We want to build a self-driving scrubber-dryer with an orbital pad deck, for warehouse and supermarket operators who can't staff the night shift any more. They already stock 28 x 14 inch pads (711 x 355 mm), so it has to take those. I expect to sell 60 a year. I'd like to build one for about €14,000 in parts and labour, and there's €60,000 for all the tooling together.

It should carry 110 litres of clean water and take the dirty water back on board. Pad pressure should be adjustable from 40 to 65 kg, and it must keep scrubbing where the floor rises or dips by 15 mm. It needs 4 km/h on the level and must climb a 5% ramp full, with the pad up. I want an hour of cleaning on a charge with everything running hard, and an overnight recharge from a normal wall socket. Ready to run, it can be 1,150 mm wide, 1,750 long and 1,600 high, and 360 kg dry with batteries, because it travels on tail lifts. It works indoors at 5 to 35 °C, always wet, with detergent about. If the squeegee catches a rack leg, nothing may break. Staff change pads and squeegee rubbers without tools, and one person must be able to get at the batteries. They also need to drive it by hand, and push it when it's dead. People walk around it, so it has to pass IEC 60335-2-72 and IEC 63327.

We have our own metal shop with cutting, forming, machining, welding and a paint line, plus a few printers. Nearby suppliers do castings, every usual kind of plastic and rubber part, springs, plating and electronics. Motors, sensors and controls we buy.

# The design

## What a full machine and a hard hour ask for

The parts add up to about 320 kg dry, so 430 kg with water.

- **Ramp:** 5% of 4,218 N is 211 N. Rolling at 2% adds 84 N, so 295 N in all.
- **Hard hour:** two wheel motors at 16 A, deck 39 A, turbine 24 A, and about 7 A for brakes, pump, valve, light and electronics make 102 A. Sealed batteries give roughly 60% of their rated capacity in one hour. A 150 Ah set (90 Ah) fails; 224 Ah gives 134 Ah. That means four 6 V GC2 batteries of 30 kg. A second set of four would bring the machine to 440 kg, over the limit.

## Where 110 kg of moving water can sit

| Question | Option | At the brief's limits | Verdict |
|---|---|---|---|
| Tanks | one behind the other, centres 600 mm apart | the water shifts 110 x 600 / 428 = 154 kg between drive wheels and castors | loses grip |
| | one above the other | the load stays nearly in place | chosen |
| Drive | steered driving wheel ahead of the pad | adds at least 250 mm to 1,570 | too long |
| | two driven wheels, two castors behind | turns on the spot | chosen |
| Pad pressure | locked actuator | a 15 mm dip takes the pad off the floor | fails |
| | dead weight | can't be adjusted | fails |
| | actuator through springs | 35 to 75 kg | chosen |
| Squeegee | fixed to the chassis | in a 1 m turn it needs 511 mm of reach to each side; tighter turns leave water | loses |
| | trailing, 30° each way | follows the turn | chosen |
| Big shells | injection moulded | one tank tool would take the tooling money | too dear |
| | rotationally moulded | simple tools, hollow parts | chosen |

The lower tank wraps round a well for the batteries. A hollow belt between the tanks holds computer, fan, turbine and ultrasonic sensors. Belt and upper tank tip 70° together to uncover the batteries. The lidar stands on the handle, where it sees over the lid.

## Keeping 40 to 65 kg on an uneven floor

Two pairs of 200 mm links carry the deck parallel to the chassis. The actuator's pin runs in two slots with 42 mm of travel. Once the pad is down, the pin runs on and stretches two springs of 4.8 N/mm each. Pressure rises by nearly 1 kg per mm. In mid slot the pad bears about 55 kg and follows 21 mm up and down. The springs pull 2 x 230 = 460 N at most, and the actuator is rated at 1,000 N. Its screw locks itself, so it needs no brake.

## Shaking the pad and not the robot

The pad orbits with a 2.4 mm throw at 2,200 rpm. Pad friction at 75 kg and a coefficient of 0.3 is 221 N, which takes 221 x 0.0024 = 0.53 N m; the motor gives 3.2 N m. The orbiting mass makes 13.2 kg mm, or 0.0132 x 230² = 700 N of shaking force, so the shaft carries an equal counterweight. It sits above the pad, so a small rocking couple remains. Four rubber isolators share the pressure with the eccentric's bearing and keep the pad from turning.

## Wheels, axles and ramp

Each wheel has a 300 W motor with a 30:1 hollow-shaft gearbox, rated at 20 N m at the wheel. Two give 2 x 20 / 0.125 = 320 N, against 295 N on the ramp. At 100 rpm the 250 mm wheel runs 1.31 m/s.

About two thirds of the weight rests on the drive wheels, 1,400 N each. The wheel's middle lies 59.5 mm outside the outer bearing's, so the 25 mm axle bends with 83 N m: 54 MPa, or about 135 with a notch factor of 2.5 at the sharp shoulder; C45 stands some 250 in rotating bending. That bearing carries 1,400 x 111.5 / 52 = 3.0 kN; a 6205 stands 7.8 kN at rest. A threefold jolt would bring 9.0 kN, which is over that: the outer bearing must grow, say to a 6305 (11.6 kN), and its housing too. Kerbs and sills then need a test.

## A squeegee that may be caught

The curved squeegee is 1,030 mm wide and hangs on two 180 mm links behind a king pin. It leans 3° each way. Two knobs hold it in slots open to the rear. Each knob seats on a sleeve, and disc springs set the clamping force at about 500 N, however hard the knob is turned. An estimated 70 to 130 N at a tip pulls the squeegee out. Raised, it is centred by a fork and levelled by two buffers. Straps with thumb nuts hold the rubbers, and each rubber has four edges to wear.

## Sixty a year

| Pieces | Material | Process | What it asks of the shape |
|---|---|---|---|
| Tanks, belt, nose cover, console | HDPE | rotationally moulded, routed, drilled | round edges, draft, 5 to 9 mm walls |
| Chassis, deck, links, brackets | mild steel S235 | laser-cut, bent, welded, powder-coated | flat blanks, tabs in slots |
| Handle | mild steel S235 | bent tube | one plane, one radius |
| Squeegee body | stainless 304 | laser-cut, rolled, welded, coated | plain arcs |
| Axles; housings | C45; aluminium 6061-T6 | turned | two chuckings |
| Swing block, squeegee mount | aluminium 6061-T6 | milled | plain outlines |
| Pad driver | aluminium 6061-T6 | laser-cut, anodised | flat |
| Lid; battery tray | PC; HDPE | vacuum-formed | draft |
| Squeegee rubbers | natural rubber | cut from sheet | flat strips |
| Covers, liners; basket, float cage | ASA; PETG | filament-printed | flat floor |

The solution tank grows 1.07 m x 30 K x 0.14 = 4.5 mm between its end screws, and mouldings scatter by 2 mm. It is fast at the rear only; elsewhere its screws have 8 mm of play each way in slots.

## Bought parts, cables and hoses

Motors, actuators, wheels, castors, batteries, sensors, turbine, pump and controllers are bought. A two-channel safety controller reads scanners, stop buttons, enabling switch, encoders and brake switches. The brakes latch open by lever for pushing.

Most cables run inside the battery well. Those that cross into the tipping top run 390 mm along its hinge line, so tipping twists them instead of pulling. A 38 mm hose lifts the dirty water; 12 mm hose feeds the pump.

## Building and opening it

The chassis is welded and coated first. Drives, castors and lower tank follow, then the deck, built on the bench, and the squeegee. Power panel and batteries go into the well before the console and the finished top. The gas strut goes in with the top held fully open. Handle, scanners and nose cover come last.

For service, the top must be empty. The strut gives about 85 of the 111 N m needed at first, which leaves 26 / 0.63 = 41 N by hand. At 70° the weight lies past the hinge and the strut still pushes, so the pull to shut it has to be worked out.

## Check against the brief

The model that follows doesn't yet have four changes: longer slots and softer springs in the deck, a hand release for its actuator, larger outer wheel bearings, and hand knobs on the squeegee's wheels. They hold up the release.

| Target | Verdict |
|---|---|
| 28 x 14 in pads | met, 711 x 355 mm |
| 110 L, and taken back | clean tank about 110 L, to be measured; recovery to be measured too: with its roof 40 mm lower it would signal full at about 100 L, and a run could end early. The height adds 40 mm x 0.53 m² = 21 L, so it signals at about 120 L by estimate. A tank that falls short must grow |
| 40 to 65 kg | 35 to 75 kg by estimate; to be tested |
| 15 mm floor error | met only when set to about 50 to 61 kg; **missed** at the ends: at 40 kg the slot allows a 5 mm dip, at 65 kg an 11 mm rise. The slots must grow, and the springs get softer, until 15 mm each way are left at both ends; actuator stroke and the room above the pad driver have to be worked out |
| 4 km/h | met with the pad up, 4.7; to be tested while scrubbing at high pressure |
| 5% ramp, full | met, 295 N of 2 x 45 / 0.125 = 720 N at peak torque; only 8% under the rated 320 N, so rolling drag and motor heat on a long ramp are to be tested |
| One hour; overnight charge | 134 Ah for 102 Ah; 25 A charger; to be tested |
| 1,150 x 1,750 x 1,600 mm | met: 1,030 x 1,570 x 1,428 |
| 360 kg dry | met by estimate, 320 kg; my budget was 296 kg, and thick tank walls take most of the excess |
| 5 to 35 °C, wet | tank slots allow for growth; to be tested |
| Caught squeegee | to be tested |
| Tool-free pads and rubbers | met for pads; rubbers have thumb nuts, but resetting the squeegee's wheels for wear or a fresh edge takes tools, so these need hand knobs |
| Batteries by one person | opening met, with the top empty; shutting not shown yet |
| Hand driving, pushing | provided with the pad up; pushing force to be tested. If it dies with the pad down, drag can pass 305 N: the deck's actuator needs a hand release, which has to be worked out |
| IEC 60335-2-72, IEC 63327 | to be tested |
| €14,000; €60,000 tooling | not costed, which must be done before release; rotational moulds, flat steel and printed covers serve it |

Two weak spots remain. At 75 kg, pad and rolling drag reach 221 + 84 = 305 N before the squeegee's share, which may be 15 N before the rated 320 N is passed. That share has to be worked out, and motor heat at full pressure needs a test. The deck can't pitch or roll by itself; whether the soft pads take up what is left needs a test, and if they don't, the deck needs a pivot.

design.py (build123d, millimetres) builds the pieces and their assembly, and ends with product, the parts list, where each made piece names the folder of its shop programs. Its other words: bodies: what moves as one, the first standing still; joins: how the copies of a body hold; joints: a tree, each at 0 in the pose drawn; stops: copies that meet at the end of a range; loops: pins that close a linkage; couples: gears, screws, belts and cables; rolls: how it runs on the floor; springs: their two ends; cables: drawn only; order: each copy with the way it comes from, and how far; show: about six seconds of the product at work; along: threaded on before the wire is fixed; bends: pressed aside as the other moves; yearly: how many are made in a year; spec: the ratings, loads, sizes and flows of such a product; drives: what moves each axis; tools: tool points with their payload. Part 1 of 6:

FILE: design.py
"""Autonomous scrubber-dryer with an orbital deck. It drives toward -y; the deck stands raised, the squeegee is down."""
import functools
import math

from build123d import *


UP, DOWN, RIGHT, LEFT, REAR, FRONT = (0, 0, 1), (0, 0, -1), (1, 0, 0), (-1, 0, 0), (0, 1, 0), (0, -1, 0)
SIDES = (-1, 1)
BASE = (Align.CENTER, Align.CENTER, Align.MIN)
HUNG = (Align.CENTER, Align.CENTER, Align.MAX)
CLEAR = {3: 3.4, 4: 4.5, 5: 5.5, 6: 6.6, 8: 9}  # clearance holes
SINK = {6: 13.5, 8: 18}  # countersinks for ISO 10642
PITCH = {3: 0.5, 4: 0.7, 5: 0.8, 6: 1, 8: 1.25, 12: 1.75}
INSERT = {5: (8, 14, 13), 6: (9, 14, 14), 8: (12, 16, 18)}  # spin-weld inserts: the brass thread's diameter and length, and the diameter of the polyethylene plug round it
PLUG_HEAD = 2
LEAD_IN = 0.5
WASHER_T = 2  # ISO 7093 M8
# Mouldings scatter by 2 mm and more, and grow 0.14 mm a metre and kelvin against steel. Each has one datum; elsewhere it has wide holes, slots or rubber
LOOSE_HOLE, TANK_SLOT, TANK_SCREW_X, TANK_SCREW_YS, POST_PLAY, POST_STAND_OFF, SADDLE_D, NOSE_PAD = 12, (24, 12), 264, (600, 235), 3, 5, 22, (24, 5)

# Moulded body. A row is: z, front, half width, rear, nose radius, tail radius, bow of the front; then the sunk side panel's front, rear and depth.
TANK_WALL, DOME_WALL, COVER_WALL = 8, 9, 5
WAIST_Y, TAPER, TAPER_RUN = 300, 0.19, 720  # the body narrows toward the front
PANEL_RAMP, SEAT_RAMP = 20, 30  # run of the side panel's edge; angle round seats and dimples
SCALLOP_Y, SCALLOP_FLAT, SCALLOP_SAG, SCALLOP_HALF, SCALLOP_RAMP = -388, 40, 20, 108, 54
RING_STEPS = (28, 4, 3, 1, 5, 1, 2, 4, 4, 4, 2, 1, 5, 1, 3, 4)  # front, corner, side with its panel, corner, rear, and back along the other side
TANK_Z, BELT_Z, DOME_Z = 190, 696, 843
SKIRT = [(215, -545, 306, 770, 95, 85, 22, -260, 370, 0), (305, -549, 323, 784, 95, 85, 22, -260, 370, 0), (402, -551, 330, 790, 95, 85, 22, -260, 370, 0)]
FLANK = [(414, -545, 325, 786, 92, 82, 22, -260, 370, 0), (452, -543, 325, 786, 92, 82, 24, -272, 392, 0), (476, -542, 325, 786, 92, 82, 25, -286, 406, 9),
         (577, -531, 324, 786, 92, 82, 30, -300, 420, 9), (682, -514, 321, 786, 92, 82, 35, -300, 420, 9)]
BELT = [(706, -512, 321, 625, 100, 130, 55, -300, 420, 9), (835, -512, 321, 625, 100, 130, 55, -300, 420, 9)]
DOME = [(856, -505, 318, 625, 102, 130, 56, -300, 420), (945, -466, 304, 623, 106, 130, 64, -185, 455), (1055, -398, 280, 617, 110, 126, 68, -120, 465),
        (1122, -292, 249, 602, 100, 115, 56, -70, 445), (1170, -158, 212, 560, 76, 95, 32, -5, 400), (1196, -28, 174, 458, 40, 50, 0, 60, 340)]
DOME_RISE = (0, 12, 28, 46, 58, 58)  # each row's rear stands so much above its front
DOME_RINGS = 26
DOME_PANEL = [(0, 5, 9), (23, 3.8, 9), (37, 3, 9), (40, 2.6, 9), (28, 2.2, 9), (0, 0, 9), (0, 0, 8.5), (0, 0, 7.5), (0, 0, 5.5), (0, 0, 2.5)]  # lowest rings: arch of the panel's front, its depth at front and rear; it runs out shallow for the mould's draw
DIMPLES, DIMPLE_D, DIMPLE_DEPTH = [(550, 650), (490, 236)], 18, 3  # y and z
WELL_X, WELL_DRAFT, FLUTE_YS, FLUTE = 220, 2, (160, 310, 460), [(0, -45, 30), (22, -20, 15), (22, 20, 15), (0, 45, 30)]  # upright flutes carry the water's head
WELL = [(192, -410, 20), (196, -100, 300), (WELL_X, 70, 200), *((WELL_X + x, at + y, r) for at in FLUTE_YS for x, y, r in FLUTE), (WELL_X, 627, 50), (172, 690, 30)]  # battery well at the parting
PARTING_Z, WELL_LIP, MOULD_EDGE = SKIRT[-1][0], 14, 9.5
LEDGE_REACH, LEDGE_HALF, WELL_TOP = 80, 170, BELT_Z + 10  # the well's front wall leans back under the belt's scallop, so that the tank's top roofs the electrics
WELL_SPREAD = (WELL_TOP - PARTING_Z) * math.tan(math.radians(WELL_DRAFT))
FLOOR_RIBS, RIB_W, RIB_H = [(-230, 230), (-85, 245), (66, 255), (391, 255), (540, 205)], 70, 45  # y and half length: they carry the suction
PILLAR_D, PILLAR_L, PILLAR_OFF = 32, 375, 20  # four pillars round the mouth hold floor and roof apart
BAY_Z, BAY_Y, BAY_R, ARCH_R, ARCH_TIP_R = 385, -440, 450, 145, 24  # deck bay and wheel arch
BELT_TOP_WINDOW = [(200, -345, 45), (235, 100, 300), (235, 570, 80)]
BELT_FLOOR_WINDOW = [(262, -70, 30), (275, 150, 300), (275, 570, 80)]
VENT_D, VENT_Y, SONAR_Z, SONAR_X, SONAR_YS = 38, -60, 758, 188, (-175, 365)
# A fan in the belt's left wall blows 25 L/s of filtered air over computer and turbine; it leaves down the well, by cable slot and hose notch. 290 W warm it by 10 K
FAN_Y, FAN_SIZE, FAN_BORE, FAN_HOLES, GRILLE_T, FILTER_T = -84, (120, 38), 114, (105, 105), 3, 6
NOSE = [(100, -612, 320, -200, 46, 46, 14), (240, -609, 318, -200, 46, 46, 14), (351, -600, 308, -200, 46, 46, 14)]
NOSE_TAPER, NOSE_SHOULDER, NOSE_ROOM = 0.1, 30, (234, -520, 20)  # the room inside: half width, front, corner
NOSE_WING = [(-556, 40), (-556, 175, 30), (-352, 258, 30), (-395, 420)]  # rear edge, seen from the side
NOSE_EDGE, NOSE_FOOT, NOSE_PARTING = 7, 10, 284
NOSE_WINDOW, NOSE_WINDOW_AT, NOSE_POCKET_DEPTH = (156, 54, 18), (-462, 312), 32
KNOB_Y, KNOB_Z, LIGHT_Z, LIGHT_PITCH = -488, 312, 291, 232
LINER_WALL, LINER_PLAY, NOSE_DRAIN_XS, NOSE_DRAIN_Y, NOSE_DRAIN_D = 3, 0.3, (-200, 0, 200), -582, 8
CONSOLE_Y, CONSOLE_DEPTH, CONSOLE_EDGE = 632, 128, 20
CONSOLE = [(216, 696, 24), (216, 1170, 160), (150, 1276, 50)]
CONSOLE_DISH, CONSOLE_DISH_Z = (120, 70, 10), 1212
CONSOLE_WINDOW, CONSOLE_WINDOW_Z, CONSOLE_WAY_Y = (250, 410, 30), 1000, 676
CONSOLE_SCREWS, CONSOLE_SCREW_Y, DRIVER_HOLE = (80, 0), 726, 14
LID_SIZE, LID_Y, LID_WALL, LID_LIFT, LID_CEILING = (306, 424, 26), -16, 3.3, 2, 11
LID_CROWN, LID_DOME, LID_DOME_Y = (118, 12), (108, 56), 2  # half width and height of the crown and of the dome on it
LID_ARCH = (170, 8)  # half length and height of the finger gap in each side
MOUTH, GASKET_W, GASKET_T = (236, 354, 30), 14, 15

# Chassis
PLATE, RAIL_T, BRACKET_T, ARM_T, PANEL_T, SLOT_PLAY = 4, 6, 3, 5, 6, 0.3
FLOOR_Z, RAIL_X, HORN_Z, BULKHEAD_Y = TANK_Z - PLATE, 165, BAY_Z - PLATE, -125
HOSE_NOTCH = [(150, 720, 10), (150, 650, 10), (164, 634, 10), (164, 592, 20), (100, 592, 20), (50, 622, 20)]  # the suction hose swings here
FLOOR = [(200, BULKHEAD_Y, 5), (200, 170, 20), (280, 190, 20), (280, 720, 20), *HOSE_NOTCH]
RAIL_TABS, TAB_L = (0, 280, 560), 40
CASTOR_X, CASTOR_Y, CASTOR_H, CASTOR_D, CASTOR_TRAIL, CASTOR_HOLES = 175, 410, 128, 100, 38, (80, 60)
CABLE_SLOT, CABLE_SLOT_Y = (250, 36), -162
BEAM_Y, BEAM_L, BEAM_HALF, AXLE_BEAM_Y, BEAK_Z = -474, 52, NOSE_ROOM[0] - NOSE_PAD[1], -41, 240
POST_D, POST_WALL, POST_X, POST_TOP, POST_SCREW_Z = 30, 3, 168, 1120, 1100
POST_Y, EARTH_AT = CONSOLE_Y + COVER_WALL + POST_STAND_OFF + POST_D / 2, (-45, 535)
HOSE_HOLE_AT, HOSE_HOLE_D, RAIL_WAY, GROMMET_D = (60, 468), 50, (550, 164), 20

# Traction
AXLE_Y, WHEEL_D, WHEEL_W, WHEEL_X, WHEEL_RIBS = 20, 250, 80, 285, 20
AXLE_Z, CAP_D, CAP_GROOVES, CAP_GROOVE = WHEEL_D / 2, 130, 6, (3, 30, 3)  # each groove's width, inner radius and floor
BEARING_D, BEARING_OD, BEARING_W, BEARING_SHOULDER = 25, 52, 15, 46  # 6205-2RS; C4 clearance, as both rings are pressed
BEARING_SEAT, JOURNAL, FIRST_JOURNAL, RELIEF_D = BEARING_OD - 0.02, BEARING_D + 0.015, BEARING_D + 0.01, BEARING_D - 0.4  # N7, m5, k5
HOUSING_X, HOUSING_L, HOUSING_PCD, HOUSING_PILOT, OUTER_BEARING = RAIL_X + 1, 75, 90, 62, 52
AXLE_X, GEAR_SEAT_D, GEAR_SEAT_L, COLLAR_D, HUB_L = 100, 20, 61, 35, 60
GEAR_KEY, WHEEL_KEY, ROTOR_KEY = (6, 6, 32, 3.5), (8, 7, 40, 4), (5, 5, 25, 3)  # DIN 6885: wide, high, long, depth in the shaft
GEAR_KEY_X, MOTOR_X, MOTOR_Z, RELEASE_L, RELEASE_DIP, HUB_FLATS = 130, 115, 115, 150, 16, 42

# Orbital deck
PAD, PAD_Z, DECK_Y, THROW = (711, 355), 45, -362, 2.4
PREP_T, BACKER_T, GRIP_T, DRIVER_T, BUFFER_H = 7, 20, 2, 6, 40
DRIVER_Z = PAD_Z + PREP_T + BACKER_T + GRIP_T
DECK_Z = DRIVER_Z + DRIVER_T + BUFFER_H
DECK_TOP = DECK_Z + PLATE
DECK_HALF, DECK_FRONT, DECK_REAR, DECK_LIP, DECK_LIP_HALF = 345, -544, -190, 30, 310
BUFFER_GRID, NOZZLE_X, NOZZLE_Y = (430, 220), 130, -515
SPRAY_BAR, JETS, JET_PITCH, JET_D = (20, 3, 576), 14, 42, 1.5  # square, wall, length
# The rollers stand before the pad's ends. A tube leads behind each, and wets that end through a slot in the pad driver
SPRAY_TUBE_D, SPRAY_TUBE_WALL, SPRAY_TUBE_R, SPRAY_TUBE_X, SPRAY_TUBE_LEGS, SPRAY_TUBE_SEAT, END_JET_D = 6, 1, 18, 271, (66, 37), 1, 1.8
WET_SLOT, WET_SLOT_X = (44, 20), 319
ROLLER_D, ROLLER_H, ROLLER_X, ROLLER_Y = 68, 29, 327, -490
GUARD_X, GUARD_Y, GUARD_L, GUARD_PITCH, STRAP_X, STRAP_Z = 273, -324, 256, 200, 288, 110
DECK_MOTOR_PCD, DECK_MOTOR_PILOT, ROTOR_D, CUP_D, CUP_H, CUP_PCD, WEIGHT_R, WEIGHT_T = 100, 70, 14, 82, 21, 67, 68.5, 8
ECCENTRIC_Z, ECCENTRIC_H = DRIVER_Z + DRIVER_T + CUP_H - BEARING_W, 20
LIFT_Y, LIFT_ZS, LIFT_L, LIFT_ANGLE, BAR_T, BAR_W, CROSS_BAR_D, CROSS_BAR_AT = -150, (155, 245), 200, 5, 8, 34, 20, 40
BAR_X = RAIL_X + RAIL_T + 1.4
CHEEK_Y = LIFT_Y - LIFT_L * math.cos(math.radians(LIFT_ANGLE))
CHEEK_ZS = [z + LIFT_L * math.sin(math.radians(LIFT_ANGLE)) for z in LIFT_ZS]
PIN_D, FORK_W, CLEVIS_H, ACTUATOR_Y = 10, 48.4, 24, -264
STROKES = (100, 125)  # of the actuators for deck and squeegee
# The deck hangs on the actuator's pin by two slots. Once the pad is down, the pin runs on in them and stretches two springs:
# the pad bears 35 kg and nearly 1 kg more for each mm. In mid slot it bears 55 kg and follows the floor 21 mm up and down
DECK_RANGE, DECK_FLOAT = (-15, 85), 42
SLOT_Z, FORK_X, TONGUE_W, PRESS_X, PRESS_AHEAD, PRESS_Z = DECK_TOP + 13, FORK_W / 2 - BRACKET_T, 38, 45, 29, 280
PRESS_D, PRESS_WIRE, PRESS_COILS, PRESS_PIN_L = 24, 3.5, 31.5, 122

# Squeegee
KING_Y, SWING, STOP_R, BLOCK_Z, BLOCK_H, BLOCK_W = 380, 30, 45, 50, 76, 39.5
STOP_D, STOP_L, STOP_SEAT = 12, 28, 20
LINK_Y, LINK_ZS, LINK_L, LINK_ANGLE, LINK_TURN = 405, (68, 110), 180, 6, 16
SQUEEGEE_LIFT, SQUEEGEE_DROP, ROPE_SLACK = 50, 10, 60  # the slack lets it swing
MOUNT_Y = LINK_Y + LINK_L * math.cos(math.radians(LINK_ANGLE))
MOUNT_ZS = [z - LINK_L * math.sin(math.radians(LINK_ANGLE)) for z in LINK_ZS]
MOUNT_TOP, MOUNT_T, EYE_THREAD, CARRIER_T = 118, 26, 12, 8
FORK_REACH, PITCH_ROD_L = 30, 144  # the upper link's length sets the blades' pitch
ROLL, ROLL_Z, ROLL_PIN_D, ROLL_STOP, ROLL_STOP_D, ROLL_STOP_SEAT, ROLL_PLAY = 3, sum(MOUNT_ZS) / 2, 20, (11, 36.5), 6, 10, 2  # the squeegee leans with the floor
LUG_Y, LUG_HALF, LUG_TOP_HALF, ROLL_SEAT = MOUNT_Y + MOUNT_T / 2 + 1.2, 30, 20, ROLL_PIN_D + 2
FRONT_ARC, REAR_ARC = (-195, 833, 37), (-65, 748, 42)  # each wall's centre, inner radius and half angle
BLADE_T, BLADE_H, WALL_Z, SQUEEGEE_Z, STRAP_T = 3, 64, 24, 66, 2
BLADE_STUDS, BLADE_STUD, BLADE_STUD_Z, THUMB_NUT = 7, 10, BLADE_H / 2, (20, 5)  # a blade comes off without tools, and is turned to each of its four edges
BLADE_SLOT, STRAP_SLOT = (23, 7), (18, 5.5)
SQUEEGEE_TOP = SQUEEGEE_Z + PLATE
WALL_T, TAB_Z = 4, ROLLER_D / 2 + 3  # the blades bend over by 3 before the wheels bear
NOTCHES, NOTCH = 10, (6, 12)
PORT_Y, HOSE_D, STAR_X, STAR_Y = 662.5, 38, 105, 655
# Breakaway: each knob seats on a sleeve, and three disc springs clamp the carrier with about 500 N however hard it is turned. 70 to 130 N at a tip pull the squeegee out
SLEEVE_D, SLEEVE_L, DISCS, DISC_D, DISC_T = 12, 12, 3, 25, 0.9
DISC_H = (SLEEVE_L - CARRIER_T) / DISCS  # 1.6 when free
TAB_X, TAB_W, TAB_SCREW_AT = 280, 44, (305, 602)
TAB_Y, TAB_SLOT = 690, (-3, 8)  # the wheels move up in slots as the blades wear
SEAL_ANGLE, SEAL_T = 35.6, 8
MAST_Y, MAST_PINS, ANCHOR_X, CLIP_PLAY = 580, (280, 570), 37, 0.8
# The rope draws the rising squeegee to the middle. Its lug then enters a fork, which stops the swing, and its top presses on two buffers, which level it
PARK_FORK, PARK_FORK_HALF = [(54, 132), (29.5, 146), (22, 172)], 64  # the fork's mouth, throat and root: half width and z
PARK_AT, PARK_BUFFER, PARK_STUD, PARK_SQUEEZE, PARK_POST_D = (236, 625), 30, 20, 1, 25
PARK_Z = SQUEEGEE_TOP + SQUEEGEE_LIFT - PARK_SQUEEZE + PARK_BUFFER

# Sensors and handle
SCANNER_AT, SCANNER_Z, SCANNER_W, SCANNER_H, SCANNER_HEAD = (368, 530), 226, 80, 52, 40
SCANNER_HOLES, SCANNER_HOLE_Z = 48, 26
HOOD_Y, HOOD_Z, HOOD_W, HOOD_SCANNER_Z, HOOD_PITCH, HOOD_PAD_ZS = -615, 160, 132, 212, 104, (113, 247)
STALK_D, STALK_Z, STALK_TOP, STALK_HOLES, STALK_WAY_Z, STALK_MOUTH_Z, STOP_WAY_Z, CAMERA_TILT = 48, 792, 1106, (802, 828), 815, 1070, 1092, 25
STALK_Y = SCALLOP_Y - STALK_D / 2
STALK_WALL, STUD_Z, KEYHOLE, BACKING_T, WAY_D, STOP_WAY_D = 5, 975, 8, 2, 15, 12
CAMERA, CAMERA_Y, CAMERA_EARS, CAMERA_EAR_Y, SHELF_Z, STOP_Y = (80, 77, 70), 47, (100, 0), -25, 94, 124
SHELF_W, STOP_COVER, STOP_COVER_SCREWS, STOP_COVER_Y = 116, (78, 20), (100, 0), 86
HANDLE_D, HANDLE_R, HANDLE = 32, 64, [(70, 1058), (272, 1058), (195, 1283)]
GRIP_D, GRIP_X, GRIP_Z = 37, 130, 1120
STAY_X, STAY_T, STAY = 120, 6, [(0, 785), (12, 785, 4), (48, 1010, 80), (48, 1110, 80), (38, HANDLE[2][1], 3), (0, HANDLE[2][1])]  # height over the panel and z
ENABLER, ENABLER_Z, ENABLER_HOLES, ENABLER_WAY_Z = (24, 30, 40), 1242, (0, 28), 1180  # under the left thumb
PANEL_Y = CONSOLE_Y + CONSOLE_DEPTH
HANDLE_Y = PANEL_Y + BRACKET_T + HANDLE_D / 2
LIDAR_Y, LIDAR_Z, LIDAR_HOLES, LIDAR_WAY_Y, LIDAR_PLUG = 765, 1311, (70, 78), 728, (20, 30)
DISPLAY_Z, REAR_STOP_Z, KEY_AT, INLET_AT, DISPLAY_HOLES = 1160, 1058, (-60, 980), (60, 980), (160, 70)
LATCH_YS, LATCH_Z, KEEPER_Z, LATCH_PITCH, LATCH_PIVOT, LATCH_EAR = (-360, 265), 885, 645, 32, 10, 19
TIE_Y, TIE_W, TIE_ZS, RING_AT = 205, 50, (818, 868), (-290, 650)
HINGE_X, HINGE_YS, HINGE_OFF, HINGE_HOLES, TILT = 314, (120, 470), 9, (50, 27), 70
TOP_BEAM_Z, TOP_BEAM_L, TOP_BEAM_SCREWS = DOME_Z - COVER_WALL, 540, (510, 0)
STRUT_Y, STRUT_FOOT, STRUT_HEAD = 464, (-160, TANK_Z + CLEVIS_H), (102, TOP_BEAM_Z - CLEVIS_H)
BALL_D, BALL_RISE, BALL_THREAD = 13, 13, 15  # ball studs M8, DIN 71803
TOP_BEAM_Y = STRUT_Y + BALL_RISE + BRACKET_T - FORK_W / 2

# Water, air and electrics
PIPE_AT, PIPE_D, PIPE_WALL, PIPE_TOP, BEND_R, TURBINE_PCD, TURBINE_GAP = (0, 190), 50, 4, 1176, 45, 176, 6
FLOAT_D, FLOAT_RISE, SEAT_D, SEAT_H, SEAT_BORE, SEAT_CONE, CAGE_WALL = 60, 60, 64, 14, 38, 5, 2.4
RISER_AT, RISER_Z, RISER_TOP, FILL_AT, DRAIN_Z, HOSE_CLIP_AT = (-55, 315), 803, 1160, (260, 700), 873, (-60, 620)
DRAIN_X, DRAIN_BIGHT_Z, HOSE_CLIP_OFF, HOSE_CLIP_W, HOSE_CLIP_T, HOSE_CLIP_HOLES, VALVE_TAIL = 245, 260, 30, 20, 0.7, (76, 0), 40
OUTLET_Y, OUTLET_Z, LEVEL_X, LEVEL_ZS, DUMP_AT = 385, 222, -200, (430, 640), (-100, 250)
EMPTY_AT, FULL_AT, FULL_Z, BOSS_D = (558, 240), (70, 312), 1085, 28  # level switches; "full" lies 20 under the lowest level at which the air can draw the ball shut
STRAINER_X, STRAINER_YS, BOWL_D = 207, (-19, 19), 28
BATTERY, BATTERY_Y, BATTERY_GAPS = (183, 264, 245), 160, (0, 9)  # the largest block of BCI group GC2; the tie rods stand in the gap
TRAY_WALL, TRAY_H, TRAY_PLAY, TRAY_DRAFT, TRAY_FOAM_H, ROD_X = 3, 40, 2.5, 3, 15, 90
BATTERY_Z = TANK_Z + TRAY_WALL
BATTERY_TOP = BATTERY_Z + BATTERY[2]
BATTERY_BAR, ROD_L = (340, 40, 20), 300
PANEL_TOP, SHELF_TOP = BAY_Z + PANEL_T, BELT_Z + COVER_WALL + PANEL_T
BOARD, BOARD_AT, BOARD_HOLES, STANDOFF_H = (110, 80, 1.6), (99, -232), (102, 72), 10
BOX, BOX_WALL, BOX_LID, BOX_SCREWS, GLAND_D, STANDOFF_STUD = (150, 94, 49), 2.5, 8, (136, 80), 12, 8  # the board's sealed box has a gland over each plug
BOARD_PLUGS = {"supply": (-40, -31), "key": (-20, -31), "controllers": (0, -31), "safety": (20, -31), "computer": (40, -31),
               "light": (-36, 31), "display": (-12, 31), "valve": (12, 31), "pump": (36, 31), "water": (-48, 12), "full": (49, -12), "empty": (49, 9)}
# Bought units on feet: place, case (x, y, height), pattern of M4 screws
UNITS = {"Traction controller": ((-75, -337, PANEL_TOP), (136, 76, 45), (120, 90)), "Cleaning controller": ((75, -337, PANEL_TOP), (136, 76, 45), (120, 90)),
         "Main contactor": ((-120, -232, PANEL_TOP), (50, 56, 70), (0, 72)), "Main fuse": ((-62, -232, PANEL_TOP), (56, 56, 35), (0, 72)),
         "Safety relay": ((-5, -232, PANEL_TOP), (52, 64, 90), (0, 80)), "Battery socket": ((-163, -221, PANEL_TOP), (26, 96, 30), (0, 108)),
         "Computer": ((-70, -210, SHELF_TOP), (170, 120, 55), (150, 136)), "Converter": ((100, -210, SHELF_TOP), (80, 110, 35), (0, 126)),
         "Charger": ((-125, 542, TANK_Z), (110, 90, 200), (126, 50)), "Strainer": ((STRAINER_X, 270, TANK_Z), (30, 76, 50), (0, 92)),
         "Pump": ((135, 520, TANK_Z), (100, 50, 60), (116, 0)), "Solenoid valve": ((156, 463, TANK_Z), (44, 32, 55), (0, 44))}
PANEL_UNITS, WELL_UNITS = list(UNITS)[:6], list(UNITS)[8:]
# Keyed sockets on their tops: x, y, and the cable's diameter
SOCKET_H, BATTERY_PLUG, BATTERY_PLUG_Y = 8, (24, 46, 45), 22
SAFETY_PITCH, SAFETY_ROWS = 12.5, [("coil", "traction", "cleaning", "board"), ("front scanner", None, None, "front stop"), ("charger", "rear stop", "mode", "enable"),
                                   ("right scanner", None, "left scanner", "water"), ("right encoder", "right brake", "left brake", "left encoder")]
SOCKETS = {"Traction controller": {"right motor": (-58, -28, 8), "right brake": (-45, -28, 4), "right encoder": (-34, -28, 4), "left motor": (-12, -28, 8), "left brake": (1, -28, 4),
                                   "left encoder": (12, -28, 4), "safe off": (28, -28, 4), "minus": (50, -28, 10), "plus": (14, -10, 10), "bus": (58, -6, 4)},
           "Cleaning controller": {"plus": (-55, -28, 10), "minus": (-38, -16, 10), "plus on": (-58, -12, 10), "bus on": (-22, -5, 4), "bus": (15, -8, 4), "deck lift": (-18, -28, 6),
                                   "squeegee lift": (0, -28, 6), "safe off": (24, -28, 4), "deck": (45, -28, 12), "turbine": (59, -12, 8)},
           "Main contactor": {"in": (-14, 18, 10), "out": (12, -18, 10), "coil": (-14, -18, 4)},
           "Main fuse": {"plus": (-17, 17, 10), "minus": (17, 17, 10), "out": (-17, -18, 10), "cleaning": (16, -20, 10), "traction": (17, 0, 10), "charger": (0, 20, 8), "board": (0, -10, 5), "converter": (0, 4, 5)},
           "Safety relay": {name: (SAFETY_PITCH * (column - 1.5), SAFETY_PITCH * (row - 2), 6 if "scanner" in name else 5 if name == "board" else 4)
                            for row, names in enumerate(SAFETY_ROWS) for column, name in enumerate(names) if name},
           "Battery socket": {"plus": (0, -16, 10), "minus": (0, -36, 10)},
           "Computer": {"green": (20, -45, 5), "yellow": (40, -45, 5), "right sonars": (-70, -45, 4), "left sonars": (70, -45, 4), "supply": (70, -28, 5), "bus": (70, -10, 5), "lidar": (45, -10, 6),
                        "fan": (20, -10, 4)},
           "Converter": {"in": (20, -12, 5), "out": (-20, -28, 5)}, "Charger": {"out": (-40, -20, 8), "lock-out": (-15, -20, 4), "mains": (20, -20, 7)},
           "Pump": {"in": (0, 0, 5)}, "Solenoid valve": {"in": (-12, -8, 4)}}


def sin(degrees):
    return math.sin(math.radians(degrees))


def cos(degrees):
    return math.cos(math.radians(degrees))


def facing(at, normal, across=None):
    """A place whose z points along normal."""
    return Location(Plane(at, x_dir=across or (REAR if abs(normal[0]) > 0.99 else Vector(RIGHT) - Vector(normal) * normal[0]), z_dir=normal))


def pattern(size, centre=Location()):
    """Two or four places at the corners of a rectangle."""
    return [centre * Pos(x * size[0] / 2, y * size[1] / 2) for x in (SIDES if size[0] else (0,)) for y in (SIDES if size[1] else (0,))]


def circle_of(diameter, count, start, centre=Location()):
    return [centre * Pos(diameter / 2 * cos(start + 360 * k / count), diameter / 2 * sin(start + 360 * k / count)) for k in range(count)]


def outline(corners):
    """A face through corners (u, v) or (u, v, radius)."""
    face = Face(Wire.make_polygon([c[:2] for c in corners]))
    for u, v, radius in (c for c in corners if len(c) > 2 and c[2]):
        face = face.fillet_2d(radius, [face.vertices().sort_by_distance((u, v))[0]])
    return face if face.normal_at().Z > 0 else -face


def both_sides(corners):
    return [*corners, *((-c[0], *c[1:]) for c in corners[::-1])]


def bent(corners, t):
    """The section of a sheet that lies left of the line through corners; the inside bend radius is t, or a corner's third number."""
    points = [Vector(c[:2]) for c in corners]
    lefts = [Vector(UP).cross((b - a).normalized()) for a, b in zip(points, points[1:])]
    line, other = [corners[0]], [tuple(points[0] + lefts[0] * t)[:2]]
    for corner, point, a, b in zip(corners[1:], points[1:], lefts, lefts[1:]):
        radius, outside = corner[2] if len(corner) > 2 else t, a.cross(b).Z > 0
        far = point + (a + b) * (t / (1 + a.dot(b)))
        line.append((point.X, point.Y, radius + t * outside))
        other.append((far.X, far.Y, radius + t * (not outside)))
    return outline([*line, corners[-1], tuple(points[-1] + lefts[-1] * t)[:2], *other[::-1]])


def turned(corners):
    """Revolves corners (radius, z) about z, in the part that is being built."""
    revolve(Plane.XZ * outline(corners), Axis.Z)


def holes(places, diameter, depth=None, above=0):
    """Drills down the z of each place: from above it to depth, or right through."""
    with Locations(*(place * Pos(0, 0, above if depth else 0) for place in places)):
        Cylinder(diameter / 2, depth + above if depth else 3000, align=HUNG if depth else Align.CENTER, mode=Mode.SUBTRACT)


def blind_holes(places, diameter, depth, thread=0):
    """Holes that end in a drill's point; with a thread, the tap drill runs on beyond depth."""
    core = diameter - PITCH[thread] if thread else diameter
    end = depth + (4 * PITCH[thread] if thread else 0)
    steps = [(diameter / 2, -depth), (core / 2, -depth)] if thread else []
    tool = Solid.revolve(Plane.XZ * outline([(0, 0), (diameter / 2, 0), *steps, (core / 2, -end), (0, -end - 0.3 * core)]), 360, Axis.Z)
    add([place * tool for place in places], mode=Mode.SUBTRACT)


def lead_ins(places, diameter):
    """Chamfers the mouths of bores."""
    with Locations(*places):
        Cone(diameter / 2 - LEAD_IN, diameter / 2 + LEAD_IN, 2 * LEAD_IN, align=HUNG, mode=Mode.SUBTRACT)


# Skins of the moulded pieces

def ring(z, front, half, rear, nose, tail, bow, panel_front=-400, panel_rear=-300, panel=0, panel_end=None, rise=0, taper=TAPER, scallop=0):
    """Points round one row's outline, from the left end of its front."""
    def run(a, b, count):
        return [a + (b - a) * k / count for k in range(count)]

    right = [(x, front, 0) for x in run(0, half - nose, 14)]
    right += [(half - nose + nose * sin(a), front + nose - nose * cos(a), 0) for a in run(0, 90, 4)]
    right += [(half, y, 0) for y in (*run(front + nose, panel_front, 3), panel_front)]
    panel_end = panel if panel_end is None else panel_end
    right += [*zip([half] * 5, run(panel_front + PANEL_RAMP, panel_rear - PANEL_RAMP, 5), run(panel, panel_end, 5)), (half, panel_rear - PANEL_RAMP, panel_end)]
    right += [(half, y, 0) for y in run(panel_rear, rear - tail, 2)]
    right += [(half - tail + tail * cos(a), rear - tail + tail * sin(a), 0) for a in run(0, 90, 4)]
    right += [(x, rear, 0) for x in (half - tail, (half - tail) / 2, 0)]
    points = []
    for x, y, sunk in right:
        y += bow * (x / half) ** 2 * ((rear - y) / (rear - front)) ** 4
        x = x * (1 - taper * (max(WAIST_Y - y, 0) / TAPER_RUN) ** 2) - sunk
        if scallop and y < 0:
            across = min(max(x - SCALLOP_FLAT, 0) / (SCALLOP_HALF - SCALLOP_FLAT), 1.5)
            depth, out = scallop - SCALLOP_SAG * across ** 2 - y, min(max(x - SCALLOP_HALF, 0) / SCALLOP_RAMP, 1)
            y += (max(depth, 0) + max(12 - abs(depth), 0) ** 2 / 48) * (1 - out * out * (3 - 2 * out))
        points.append(Vector(x, y, z + rise * (y - front) / (rear - front)))
    points += [Vector(-p.X, p.Y, p.Z) for p in points[-2:0:-1]]
    return points[-14:] + points[:-14]


def tangent(points, i):
    return (points[(i + 1) % len(points)] - points[i]).normalized() + (points[i] - points[i - 1]).normalized()


def rounding(points, radius, way):
    """Rings that round the edge above (way 1) or below (way -1) a ring."""
    inward = [Vector(UP).cross(tangent(points, i)).normalized() for i in range(len(points))]
    return [[p + n * (radius * (1 - cos(a))) + Vector(0, 0, way * radius * sin(a)) for p, n in zip(points, inward)] for a in (0, 22.5, 45, 67.5, 90)][::way]


def eased(rows, count):
    """Rows at even steps on a smooth curve through the given ones."""
    rows = [[3 * a - 3 * b + c for a, b, c in zip(*rows[:3])], *rows, [3 * a - 3 * b + c for a, b, c in zip(*rows[:-4:-1])]]
    steps = [i * (len(rows) - 3) / (count - 1) for i in range(count)]
    spans = [(k := min(int(s), len(rows) - 4), s - k) for s in steps]
    return [[b + t * (c - a + t * (2 * a - 5 * b + 4 * c - d + t * (3 * b - 3 * c + d - a))) / 2 for a, b, c, d in zip(*rows[k:k + 4])] for k, t in spans]


def lofted(bands, wall):
    """A solid through bands of rings, from the bottom up; with a wall, the room inside it."""
    rings = [bands[0][0], *(r for band in bands for r in band[1:])]
    starts, creases = [sum(RING_STEPS[:i]) for i in range(len(RING_STEPS) + 1)], [sum(len(band) - 1 for band in bands[:i]) for i in range(len(bands))]

    def inward(k, i):
        r, p = rings[k], rings[k][i]
        if k in (0, len(rings) - 1):
            return (r[28] - r[0]).cross(r[50] - r[0]).normalized() * (-1 if k else 1)
        normals = [up.cross(on).normalized() for up in (rings[k + 1][i] - p, p - rings[k - 1][i]) for on in (r[(i + 1) % len(r)] - p, p - r[i - 1])]
        mean = sum(normals, Vector()) / 4
        return mean / mean.length ** (1 + (k in creases or i in starts))

    points = [[p + inward(k, i) * wall for i, p in enumerate(r)] for k, r in enumerate(rings)] if wall else rings
    wires = [Wire([Edge.make_spline((r + r[:1])[a:b + 1], parameters=list(range(b - a + 1))) for a, b in zip(starts, starts[1:])]) for r in points]
    faces, k = [Face(wires[0]), Face(wires[-1])], 0
    for band in bands:
        faces += Shell.make_loft(wires[k:k + len(band)]).faces()
        k += len(band) - 1
    return Solid(Shell(faces)).fix()


@functools.cache
def tank_skin(wall=0):
    skirt, flank = [ring(*r) for r in SKIRT], [ring(*r) for r in FLANK]
    return lofted([rounding(skirt[0], SKIRT[0][0] - TANK_Z, -1), skirt, [skirt[-1], flank[0]], flank[:2], flank[1:3], flank[2:], rounding(flank[-1], BELT_Z - FLANK[-1][0], 1)], wall)


@functools.cache
def belt_skin(wall=0):
    rings = [ring(*r, scallop=SCALLOP_Y) for r in BELT]
    return lofted([rounding(rings[0], BELT[0][0] - BELT_Z, -1), rings, rounding(rings[1], DOME_Z - BELT[1][0], 1)], wall)


@functools.cache
def dome_skin(wall=0):
    rows = eased([(*row, rise) for row, rise in zip(DOME, DOME_RISE)], DOME_RINGS)
    rings = [ring(*row, front - arch, rear, *depths, rise, scallop=SCALLOP_Y + 2) for (*row, front, rear, rise), (arch, *depths) in zip(rows, DOME_PANEL + [(0, 0, 0)] * DOME_RINGS)]
    return lofted([rounding(rings[0], DOME[0][0] - DOME_Z, -1), rings], wall)


@functools.cache
def nose_skin(wall=0):
    rings = [ring(*r, taper=NOSE_TAPER) for r in NOSE]
    return lofted([rounding(rings[0], NOSE_FOOT, -1), rings, rounding(rings[-1], NOSE_SHOULDER, 1)], wall)


def on_skin(skin, start, way, proud=0):
    """Where a line from outside meets a skin: z points out of it, y upward."""
    point, normal = min(skin.find_intersection_points(Axis(start, way)), key=lambda hit: (hit[0] - Vector(start)).length)
    return Location(Plane(point + normal * proud, x_dir=Vector(UP).cross(normal), z_dir=normal))


def upright(place):
    """The same place with its z turned level."""
    normal = Plane(place).z_dir
    return Location(Plane(place.position, x_dir=Vector(UP).cross(normal), z_dir=(normal.X, normal.Y, 0)))


def latch_seat(keeper):
    """The place on the recovery tank whose pivot stands in line above a keeper."""
    pivot = (keeper * Pos(0, LATCH_Z - KEEPER_Z, LATCH_PIVOT)).position
    way, across = -Plane(keeper).z_dir, Plane(keeper).x_dir
    for _ in range(3):
        base = on_skin(dome_skin(), pivot, -Plane(on_skin(dome_skin(), pivot, way)).z_dir, 0.1)
        pivot -= across * ((base * Pos(0, 0, LATCH_EAR)).position - keeper.position).dot(across)
    return base


def latch_pin(base, keeper):
    """The pivot on a base: x is its axis, and -y points at the keeper."""
    pivot, axis = (base * Pos(0, 0, LATCH_EAR)).position, Plane(base).x_dir
    return Location(Plane(pivot, x_dir=axis, z_dir=axis.cross(pivot - (keeper * Pos(0, 0, LATCH_PIVOT)).position)))


def on_well(y, z):
    """A place low on the battery well's left wall: z points into the well, x forward."""
    return facing((WELL_X + (PARTING_Z - z) * math.tan(math.radians(WELL_DRAFT)), y, z), (-cos(WELL_DRAFT), 0, -sin(WELL_DRAFT)), FRONT)


# Where things sit

AXLES = [facing((0, AXLE_Y, AXLE_Z), (s, 0, 0), REAR) for s in SIDES]  # z points outward
MOTORS = [facing((s * MOTOR_X, AXLE_Y + 55, MOTOR_Z), REAR, (s * cos(RELEASE_DIP), 0, -sin(RELEASE_DIP))) for s in SIDES]
CASTORS = [Pos(s * CASTOR_X, CASTOR_Y, CASTOR_H) for s in SIDES]
ROTOR, PAD_AT = Pos(0, DECK_Y), Pos(0, DECK_Y + THROW)
LIFTS = [Location((0, LIFT_Y, z), (-LIFT_ANGLE, 0, 0)) for z in LIFT_ZS]
LINKS = [Location((0, LINK_Y, z), (-LINK_ANGLE, 0, 0)) for z in LINK_ZS]
SEAT_SLOPE = math.degrees(math.atan2(DOME_RISE[-1], DOME[-1][3] - DOME[-1][1]))
LID = Location((0, DOME[-1][1], DOME[-1][0]), (SEAT_SLOPE, 0, 0)) * Pos(0, LID_Y - DOME[-1][1] + LID_SIZE[1] / 2)
LID_TOP = LID_CEILING + LID_WALL
LID_HINGE = LID * Pos(0, LID_SIZE[1] / 2 + 6, LID_TOP + 4)
LID_HINGE_PITCH, LID_LEAF_Y, SEAT_LEAF_Y, LID_OPEN = 60, -20, 20, 110
PILLARS = [Pos(top.position - (0, 0, PILLAR_L)) for size in ((MOUTH[0] + 2 * PILLAR_OFF, 0), (0, MOUTH[1] + 2 * PILLAR_OFF)) for top in pattern(size, LID * Pos(0, 0, -DOME_WALL))]
FLOAT_SEAT = Pos(PIPE_AT[0], PIPE_AT[1] - 2 * BEND_R, PIPE_TOP - SEAT_H)
HEAD = Location((0, STALK_Y, STALK_TOP), (CAMERA_TILT, 0, 0))
STOPS = [Pos(0, STALK_Y + STOP_Y, STALK_TOP + SHELF_Z + PLATE), facing((0, PANEL_Y + BRACKET_T, REAR_STOP_Z), REAR)]
SCANNERS = [Location((0, HOOD_Y - BRACKET_T - SCANNER_W / 2, HOOD_SCANNER_Z)), *(Location((s * SCANNER_AT[0], SCANNER_AT[1], SCANNER_Z), (0, 0, 180)) for s in SIDES)]
SCANNER_WEB_Y = SCANNER_AT[1] - SCANNER_W / 2
SONARS = [on_skin(belt_skin(), (s * SONAR_X, -900, SONAR_Z), REAR, 0.04) for s in SIDES]
SONARS += [on_skin(belt_skin(), (s * 500, y, SONAR_Z), (-s, 0, 0), 0.04) for s in SIDES for y in SONAR_YS]
VENT = on_skin(belt_skin(), (-500, VENT_Y, SONAR_Z), RIGHT)
FAN = upright(on_skin(belt_skin(), (500, FAN_Y, (BELT[0][0] + BELT[1][0]) / 2), LEFT, 0.8))
LATCHES = [upright(on_skin(tank_skin(), (-500, y, KEEPER_Z), RIGHT, 1.2)) for y in LATCH_YS]
LATCH_BASES = [latch_seat(keeper) for keeper in LATCHES]
LATCH_PINS = [latch_pin(base, keeper) for base, keeper in zip(LATCH_BASES, LATCHES)]
TIES, TIE_TOPS = ([on_skin(skin, (s * 500, TIE_Y, z), (-s, 0, 0), 0.1) for s in SIDES] for skin, z in zip((belt_skin(), dome_skin()), TIE_ZS))
LIGHT = on_skin(nose_skin(), (0, -900, LIGHT_Z), REAR, 0.3)
DRAIN = facing(on_skin(dome_skin(), (DRAIN_X, 900, DRAIN_Z), FRONT).position, REAR)
SPIGOTS = [facing((LEVEL_X, FLANK[0][3], z), REAR) for z in LEVEL_ZS]
OUTLET, DUMP = on_well(OUTLET_Y, OUTLET_Z), on_skin(tank_skin(), (DUMP_AT[0], 900, DUMP_AT[1]), FRONT, -1)
LEVEL_SWITCHES = [on_well(*EMPTY_AT), facing((*FULL_AT, DOME_Z), DOWN)]
HOSE_CLIP = facing((HOSE_CLIP_AT[0], FLANK[0][3], HOSE_CLIP_AT[1]), REAR, LEFT)
DRAIN_VALVE = Pos(HOSE_CLIP.position + (0, HOSE_CLIP_OFF, 0))
HINGES = [facing((HINGE_X, y, BELT_Z), RIGHT, REAR) for y in HINGE_YS]
ACTUATOR_PINS = (HORN_Z - CLEVIS_H, SLOT_Z)
STRUT_ENDS = [Vector(x, STRUT_Y, z) for x, z in (STRUT_FOOT, STRUT_HEAD)]
STRUT_WAY = (STRUT_ENDS[1] - STRUT_ENDS[0]).normalized()
BALL_STUDS = [facing(end + (0, BALL_RISE, 0), FRONT) for end in STRUT_ENDS]
PINS = [facing((FORK_W / 2, y, z), RIGHT) for y, z in ((LINK_Y, LINK_ZS[1]), (MOUNT_Y, MOUNT_ZS[0]), (ACTUATOR_Y, ACTUATOR_PINS[0]), *((MAST_Y, z) for z in MAST_PINS))]
ANCHORS = [facing((FORK_W / 2, y, z), RIGHT) for y, z in ((LINK_Y, LINK_ZS[0]), (MOUNT_Y, MOUNT_ZS[1]))]
ANCHOR_NECK = 8
# A spring's hooks bear on the far sides of its pins' necks. Its lengths, free and fitted, are taken between the middles of the hooks' wire
SPRING_D, SPRING_WIRE, SPRING_COILS = 18, 2.2, 52
SPRING_WAY = (ANCHORS[1].position - ANCHORS[0].position).normalized()
SPRING_ENDS = [Vector(ANCHOR_X, a.position.Y, a.position.Z) + SPRING_WAY * (s * (ANCHOR_NECK + SPRING_WIRE) / 2) for a, s in zip(ANCHORS, SIDES)]
PRESS_PINS = [facing((0, ACTUATOR_Y, SLOT_Z), RIGHT), facing((0, ACTUATOR_Y - PRESS_AHEAD, PRESS_Z), RIGHT)]
PRESS_WAY = (PRESS_PINS[1].position - PRESS_PINS[0].position).normalized()
PRESS_ENDS = [[pin.position + (x * PRESS_X, 0, 0) + PRESS_WAY * (s * (ANCHOR_NECK + PRESS_WIRE) / 2) for pin, s in zip(PRESS_PINS, SIDES)] for x in SIDES]
SPRING_L, PRESS_L = ((b - a).length for a, b in (SPRING_ENDS, PRESS_ENDS[0]))
SPRING_FREE, PRESS_FREE = (coils * wire + 2 * (d - wire) for d, wire, coils in ((SPRING_D, SPRING_WIRE, SPRING_COILS), (PRESS_D, PRESS_WIRE, PRESS_COILS)))  # wound close
ROLL_AXIS, ROLL_DOWEL = facing((0, LUG_Y, ROLL_Z), FRONT), facing((ROLL_STOP[0], MOUNT_Y + MOUNT_T / 2, ROLL_Z + ROLL_STOP[1]), REAR)
PARKS = pattern((2 * PARK_AT[0], 0), Pos(0, PARK_AT[1], PARK_Z))
CAMERA_AT = HEAD * Pos(0, CAMERA_Y, PLATE)
BATTERIES = [Pos(x * (BATTERY[0] + BATTERY_GAPS[0]) / 2, BATTERY_Y + y * (BATTERY[1] + BATTERY_GAPS[1]) / 2, BATTERY_Z) * Rot(0, 0, 90 + 90 * x) for x, y in ((-1, -1), (-1, 1), (1, 1), (1, -1))]
TERMINAL = (55, 95, BATTERY[2] + 25)
BOX_AT = Pos(*BOARD_AT, PANEL_TOP)
BOX_TOP, BOARD_Z = BOX_AT * Pos(0, 0, BOX[2] + BOX_LID), PANEL_TOP + BOX_WALL + STANDOFF_H
PANEL_FACE = PANEL_Y + BRACKET_T
KEY_SWITCH, MAINS_INLET = (facing((x, PANEL_FACE, z), REAR) for x, z in (KEY_AT, INLET_AT))
ENABLER_AT = Pos(STAY_X - STAY_T / 2 - ENABLER[0] / 2, HANDLE_Y, ENABLER_Z)
ENABLER_WAY = facing((ENABLER_AT.position.X, PANEL_Y, ENABLER_WAY_Z), REAR)


def round_arc(arc, radius, outward):
    """Stud places along a squeegee wall."""
    centre, _, half = arc
    angles = [(half - 3) * (2 * k / (BLADE_STUDS - 1) - 1) for k in range(BLADE_STUDS)]
    return [facing((radius * sin(a), centre + radius * cos(a), BLADE_STUD_Z), (outward * sin(a), outward * cos(a), 0)) for a in angles]


SMALL = {}  # screws, inserts, bushes and clips by what they hold: piece, places


def small(group, piece, places, grip=None):
    """Lists small parts. With a grip, each screw has an insert so far under its head."""
    SMALL[group] = (piece, list(places))
    if grip is not None:
        weld_in(group, piece.split(" M")[1][0], grip)


def weld_in(group, thread, grip):
    for kind, piece in (("inserts", "Insert"), ("plugs", "Weld plug")):
        small(f"{group} {kind}", f"{piece} M{thread}", [place * Pos(0, 0, -grip) for place in at(group)])


def nuts(group, piece, grip):
    """Lists a nut under each screw of a group."""
    small(group + " nuts", piece, [place * facing((0, 0, -grip), DOWN) for place in at(group)])


def at(*groups):
    return [place for group in groups for place in SMALL[group][1]]


def places(piece):
    return at(*(group for group in SMALL if SMALL[group][0] == piece))


def copies(*groups):
    names = []
    for group in groups:
        piece, own = SMALL[group]
        first = len(at(*(g for g in list(SMALL)[:list(SMALL).index(group)] if SMALL[g][0] == piece)))
        names += [f"{piece}-{first + k + 1}" for k in range(len(own))]
    return names


def inserts(*groups):
    return [group + " inserts" for group in groups]


def plugs(*groups):
    return [group + " plugs" for group in groups]


def plug_bores(groups):
    return [(at(group), INSERT[int(SMALL[group][0][-1])][2]) for group in plugs(*groups)]


for side, axle, castor in zip(("right", "left"), AXLES, CASTORS):
    small(f"{side} housing", "Cap screw M8x30", circle_of(HOUSING_PCD, 4, 45, axle * Pos(0, 0, RAIL_X + RAIL_T + 10)))
    small(f"{side} wheel", "Countersunk screw M8x30", [axle * Pos(0, 0, WHEEL_X + HUB_L / 2 + 11)])
    small(f"{side} axle", "Cap screw M8x16", [axle * facing((0, 0, AXLE_X - 4), DOWN)])
    small(f"{side} castor", "Cap screw M8x20", pattern(CASTOR_HOLES, castor * facing((0, 0, -3), DOWN)))
    small(f"{side} castor nuts", "Nut M8", pattern(CASTOR_HOLES, castor * Pos(0, 0, RAIL_T)))
for level, lift in zip(("lower", "upper"), LIFTS):
    small(f"{level} lift bushes", "Bush 10x9", [lift * facing((s * BAR_X, y, 0), (-s, 0, 0)) for y in (0, -LIFT_L) for s in SIDES])
small("rail pivots", "Shoulder screw 10x10", [facing((s * (RAIL_X + RAIL_T), LIFT_Y, z), (s, 0, 0)) for s in SIDES for z in LIFT_ZS])
small("cheek pivots", "Shoulder screw 10x10", [facing((s * (RAIL_X + RAIL_T), CHEEK_Y, z), (s, 0, 0)) for s in SIDES for z in CHEEK_ZS])

small("deck motor", "Button screw M6x12", circle_of(DECK_MOTOR_PCD, 4, 45, ROTOR * facing((0, 0, DECK_Z), DOWN)))
small("buffer tops", "Cap screw M8x12", pattern(BUFFER_GRID, ROTOR * Pos(0, 0, DECK_TOP)))
small("buffer feet", "Countersunk screw M8x16", pattern(BUFFER_GRID, PAD_AT * facing((0, 0, DRIVER_Z), DOWN)))
small("bearing cup", "Countersunk screw M6x20", circle_of(CUP_PCD, 4, 45, PAD_AT * facing((0, 0, DRIVER_Z), DOWN)))
small("eccentric", "Cap screw M5x12", [ROTOR * facing((0, 0, ECCENTRIC_Z - 1.5), DOWN)])
small("guards", "Button screw M5x12", pattern((2 * GUARD_X, GUARD_PITCH), Pos(0, GUARD_Y, DECK_TOP + 2)))
nuts("guards", "Lock nut M5", 2 + PLATE)
small("pad straps", "Button screw M4x8", [facing((s * STRAP_X + x, DECK_FRONT - 3, STRAP_Z - 6), FRONT) for s in SIDES for x in (-10, 10)])
small("deck rollers", "Shoulder screw 10x30", [facing((s * ROLLER_X, ROLLER_Y, DECK_Z), DOWN) for s in SIDES])
small("roller washers", "Roller washer", [Pos(s * ROLLER_X, ROLLER_Y, DECK_TOP) for s in SIDES])
small("roller nuts", "Nut M8", [washer * Pos(0, 0, 1.5) for washer in at("roller washers")])
small("block bushes", "Bush 10x9", [facing((s * BLOCK_W / 2, LINK_Y, z), (s, 0, 0)) for s in SIDES for z in LINK_ZS])
small("mount bushes", "Bush 10x9", [facing((s * BLOCK_W / 2, MOUNT_Y, z), (s, 0, 0)) for s in SIDES for z in MOUNT_ZS])
small("king bushes", "Bush 16x17", [Pos(0, KING_Y, BLOCK_Z + BLOCK_H), facing((0, KING_Y, BLOCK_Z), DOWN)])
small("roll bushes", "Bush 20x12", [facing((0, MOUNT_Y + s * MOUNT_T / 2, ROLL_Z), (0, s, 0)) for s in SIDES])
for group, way, reach in (("outer pitch nuts", -1, FORK_REACH), ("inner pitch nuts", 1, FORK_REACH - BRACKET_T)):
    small(group, "Nut M8", [LINKS[1] * facing((0, LINK_L / 2 + s * (LINK_L / 2 - reach), 0), (0, way * s, 0)) for s in SIDES])
for end, studs in (("front", round_arc(FRONT_ARC, FRONT_ARC[1], -1)), ("rear", round_arc(REAR_ARC, REAR_ARC[1] + WALL_T, 1))):
    small(f"{end} studs", "Weld stud", studs)
    small(f"{end} blade", "Thumb nut", [stud * Pos(0, 0, BLADE_T + STRAP_T) for stud in studs])
small("wheel washers", "Washer M8", [facing((s * TAB_X, TAB_Y, TAB_Z), (-s, 0, 0)) for s in SIDES])
small("squeegee wheels", "Shoulder screw 10x30", [place * Pos(0, 0, 1.6) for place in at("wheel washers")])
nuts("squeegee wheels", "Nut M8", 1.6 + BRACKET_T)
small("wheel tabs", "Button screw M8x16", pattern((2 * TAB_SCREW_AT[0], 0), Pos(0, TAB_SCREW_AT[1], SQUEEGEE_TOP + BRACKET_T)))
nuts("wheel tabs", "Nut M8", BRACKET_T + PLATE)
for group in ("rail pivots", "cheek pivots"):  # jammed against the tapped plate
    nuts(group, "Nut M8", RAIL_T)
small("king nut", "Nut M12", [Pos(0, KING_Y, CASTOR_H + RAIL_T)])
small("star nuts", "Nut M8", pattern((2 * STAR_X, 0), facing((0, STAR_Y, SQUEEGEE_Z), DOWN)))
small("knob sleeves", "Knob sleeve", pattern((2 * STAR_X, 0), Pos(0, STAR_Y, SQUEEGEE_TOP)))
DISC_LAYERS = [f"discs {k}" for k in range(DISCS)]
for k, layer in enumerate(DISC_LAYERS):  # in series
    small(layer, "Disc spring", [sleeve * facing((0, 0, CARRIER_T + (k + 0.5) * DISC_H), (UP, DOWN)[k % 2]) for sleeve in at("knob sleeves")])
small("knob nuts", "Nut M8", [facing((s * (BEAM_HALF - PLATE), KNOB_Y, KNOB_Z), (-s, 0, 0)) for s in SIDES])
small("nose pads", "Nose pad", [facing((s * BEAM_HALF, KNOB_Y, KNOB_Z), (s, 0, 0)) for s in SIDES])
# The solution tank is fast at its rear screws. The others are set to 4 N m with threadlocker, and slide in their slots as it grows
for group, y in zip(("tank rear", "tank middle"), TANK_SCREW_YS):
    small(group, "Washer screw M8x16", [facing((s * TANK_SCREW_X, y, FLOOR_Z), DOWN) for s in SIDES], PLATE)
small("tank front", "Washer screw M8x16", [facing((s * 100, BEAM_Y, HORN_Z), DOWN) for s in SIDES], PLATE)
small("power panel", "Cap screw M4x10", [Pos(s * 157, y, PANEL_TOP) for s in SIDES for y in (-148, -293)])
for unit, (spot, _, feet) in UNITS.items():
    small(unit, "Cap screw M4x10" if unit in PANEL_UNITS else "Cap screw M4x8", pattern(feet, Pos(spot) * Pos(0, 0, 4)))
small("standoffs", "Standoff M3x10", pattern(BOARD_HOLES, BOX_AT * Pos(0, 0, BOX_WALL)))
small("board", "Cap screw M3x6", pattern(BOARD_HOLES, Pos(*BOARD_AT, BOARD_Z + BOARD[2])))
small("box lid", "Button screw M4x16", pattern(BOX_SCREWS, BOX_TOP))
small("glands", "Cable gland", [BOX_TOP * Pos(spot) for spot in BOARD_PLUGS.values()])
small("battery rods", "Battery rod", pattern((2 * ROD_X, 0), Pos(0, BATTERY_Y, FLOOR_Z - 13 + ROD_L)))
small("floor nuts", "Lock nut M8", pattern((2 * ROD_X, 0), facing((0, BATTERY_Y, FLOOR_Z), DOWN)))
small("battery nuts", "Star nut", pattern((2 * ROD_X, 0), Pos(0, BATTERY_Y, BATTERY_TOP + BATTERY_BAR[2])))
small("computer tray", "Button screw M5x12", pattern((340, 170), facing((0, -210, BELT_Z), DOWN)))
small("dome", "Washer screw M8x20", pattern((492, 0), facing((0, -10, DOME_Z - COVER_WALL), DOWN)), COVER_WALL)
small("top beam", "Washer screw M8x20", pattern(TOP_BEAM_SCREWS, facing((0, TOP_BEAM_Y, TOP_BEAM_Z - BRACKET_T), DOWN)), COVER_WALL + BRACKET_T)
for group, stud, t in zip(("lug nut", "beam nut"), BALL_STUDS, (RAIL_T, BRACKET_T)):
    small(group, "Nut M8", [stud * facing((0, 0, -t), DOWN)])
small("ties", "Button screw M6x12", [tie * Pos(0, 0, BRACKET_T) for tie in TIES], BRACKET_T)
small("tie tops", "Button screw M6x12", [tie * Pos(0, 0, BRACKET_T) for tie in TIE_TOPS], BRACKET_T)
small("sonars", "Tapping screw", [p for sonar in SONARS for p in pattern((0, 35), sonar * Pos(0, 0, 3))])
small("fan", "Fan screw", pattern(FAN_HOLES, FAN * Pos(0, 0, GRILLE_T)))
small("posts", "Countersunk screw M6x40", [facing((s * POST_X, CONSOLE_Y, POST_SCREW_Z), FRONT) for s in SIDES])
small("saddles", "Saddle washer", [facing((s * POST_X, CONSOLE_Y + COVER_WALL, POST_SCREW_Z), REAR) for s in SIDES])
small("chassis earth", "Button screw M5x12", [facing((*EARTH_AT, FLOOR_Z), DOWN)])
nuts("chassis earth", "Lock nut M5", PLATE)
small("panel earth", "Button screw M5x12", [facing((INLET_AT[0] + 40, PANEL_FACE, INLET_AT[1]), REAR)])
nuts("panel earth", "Lock nut M5", BRACKET_T)
small("stalk", "Button screw M5x12", [facing((0, SCALLOP_Y + COVER_WALL + BACKING_T, z), REAR) for z in STALK_HOLES])
small("stud", "Shoulder screw 10x10", [facing((0, SCALLOP_Y + 2.5, STUD_Z), FRONT)])  # steadies the stalk by a keyhole
weld_in("stud", 8, 0)
small("cage", "Tapping screw", [FLOAT_SEAT * facing((0, -SEAT_D / 2 - 3, SEAT_H / 2), FRONT)])
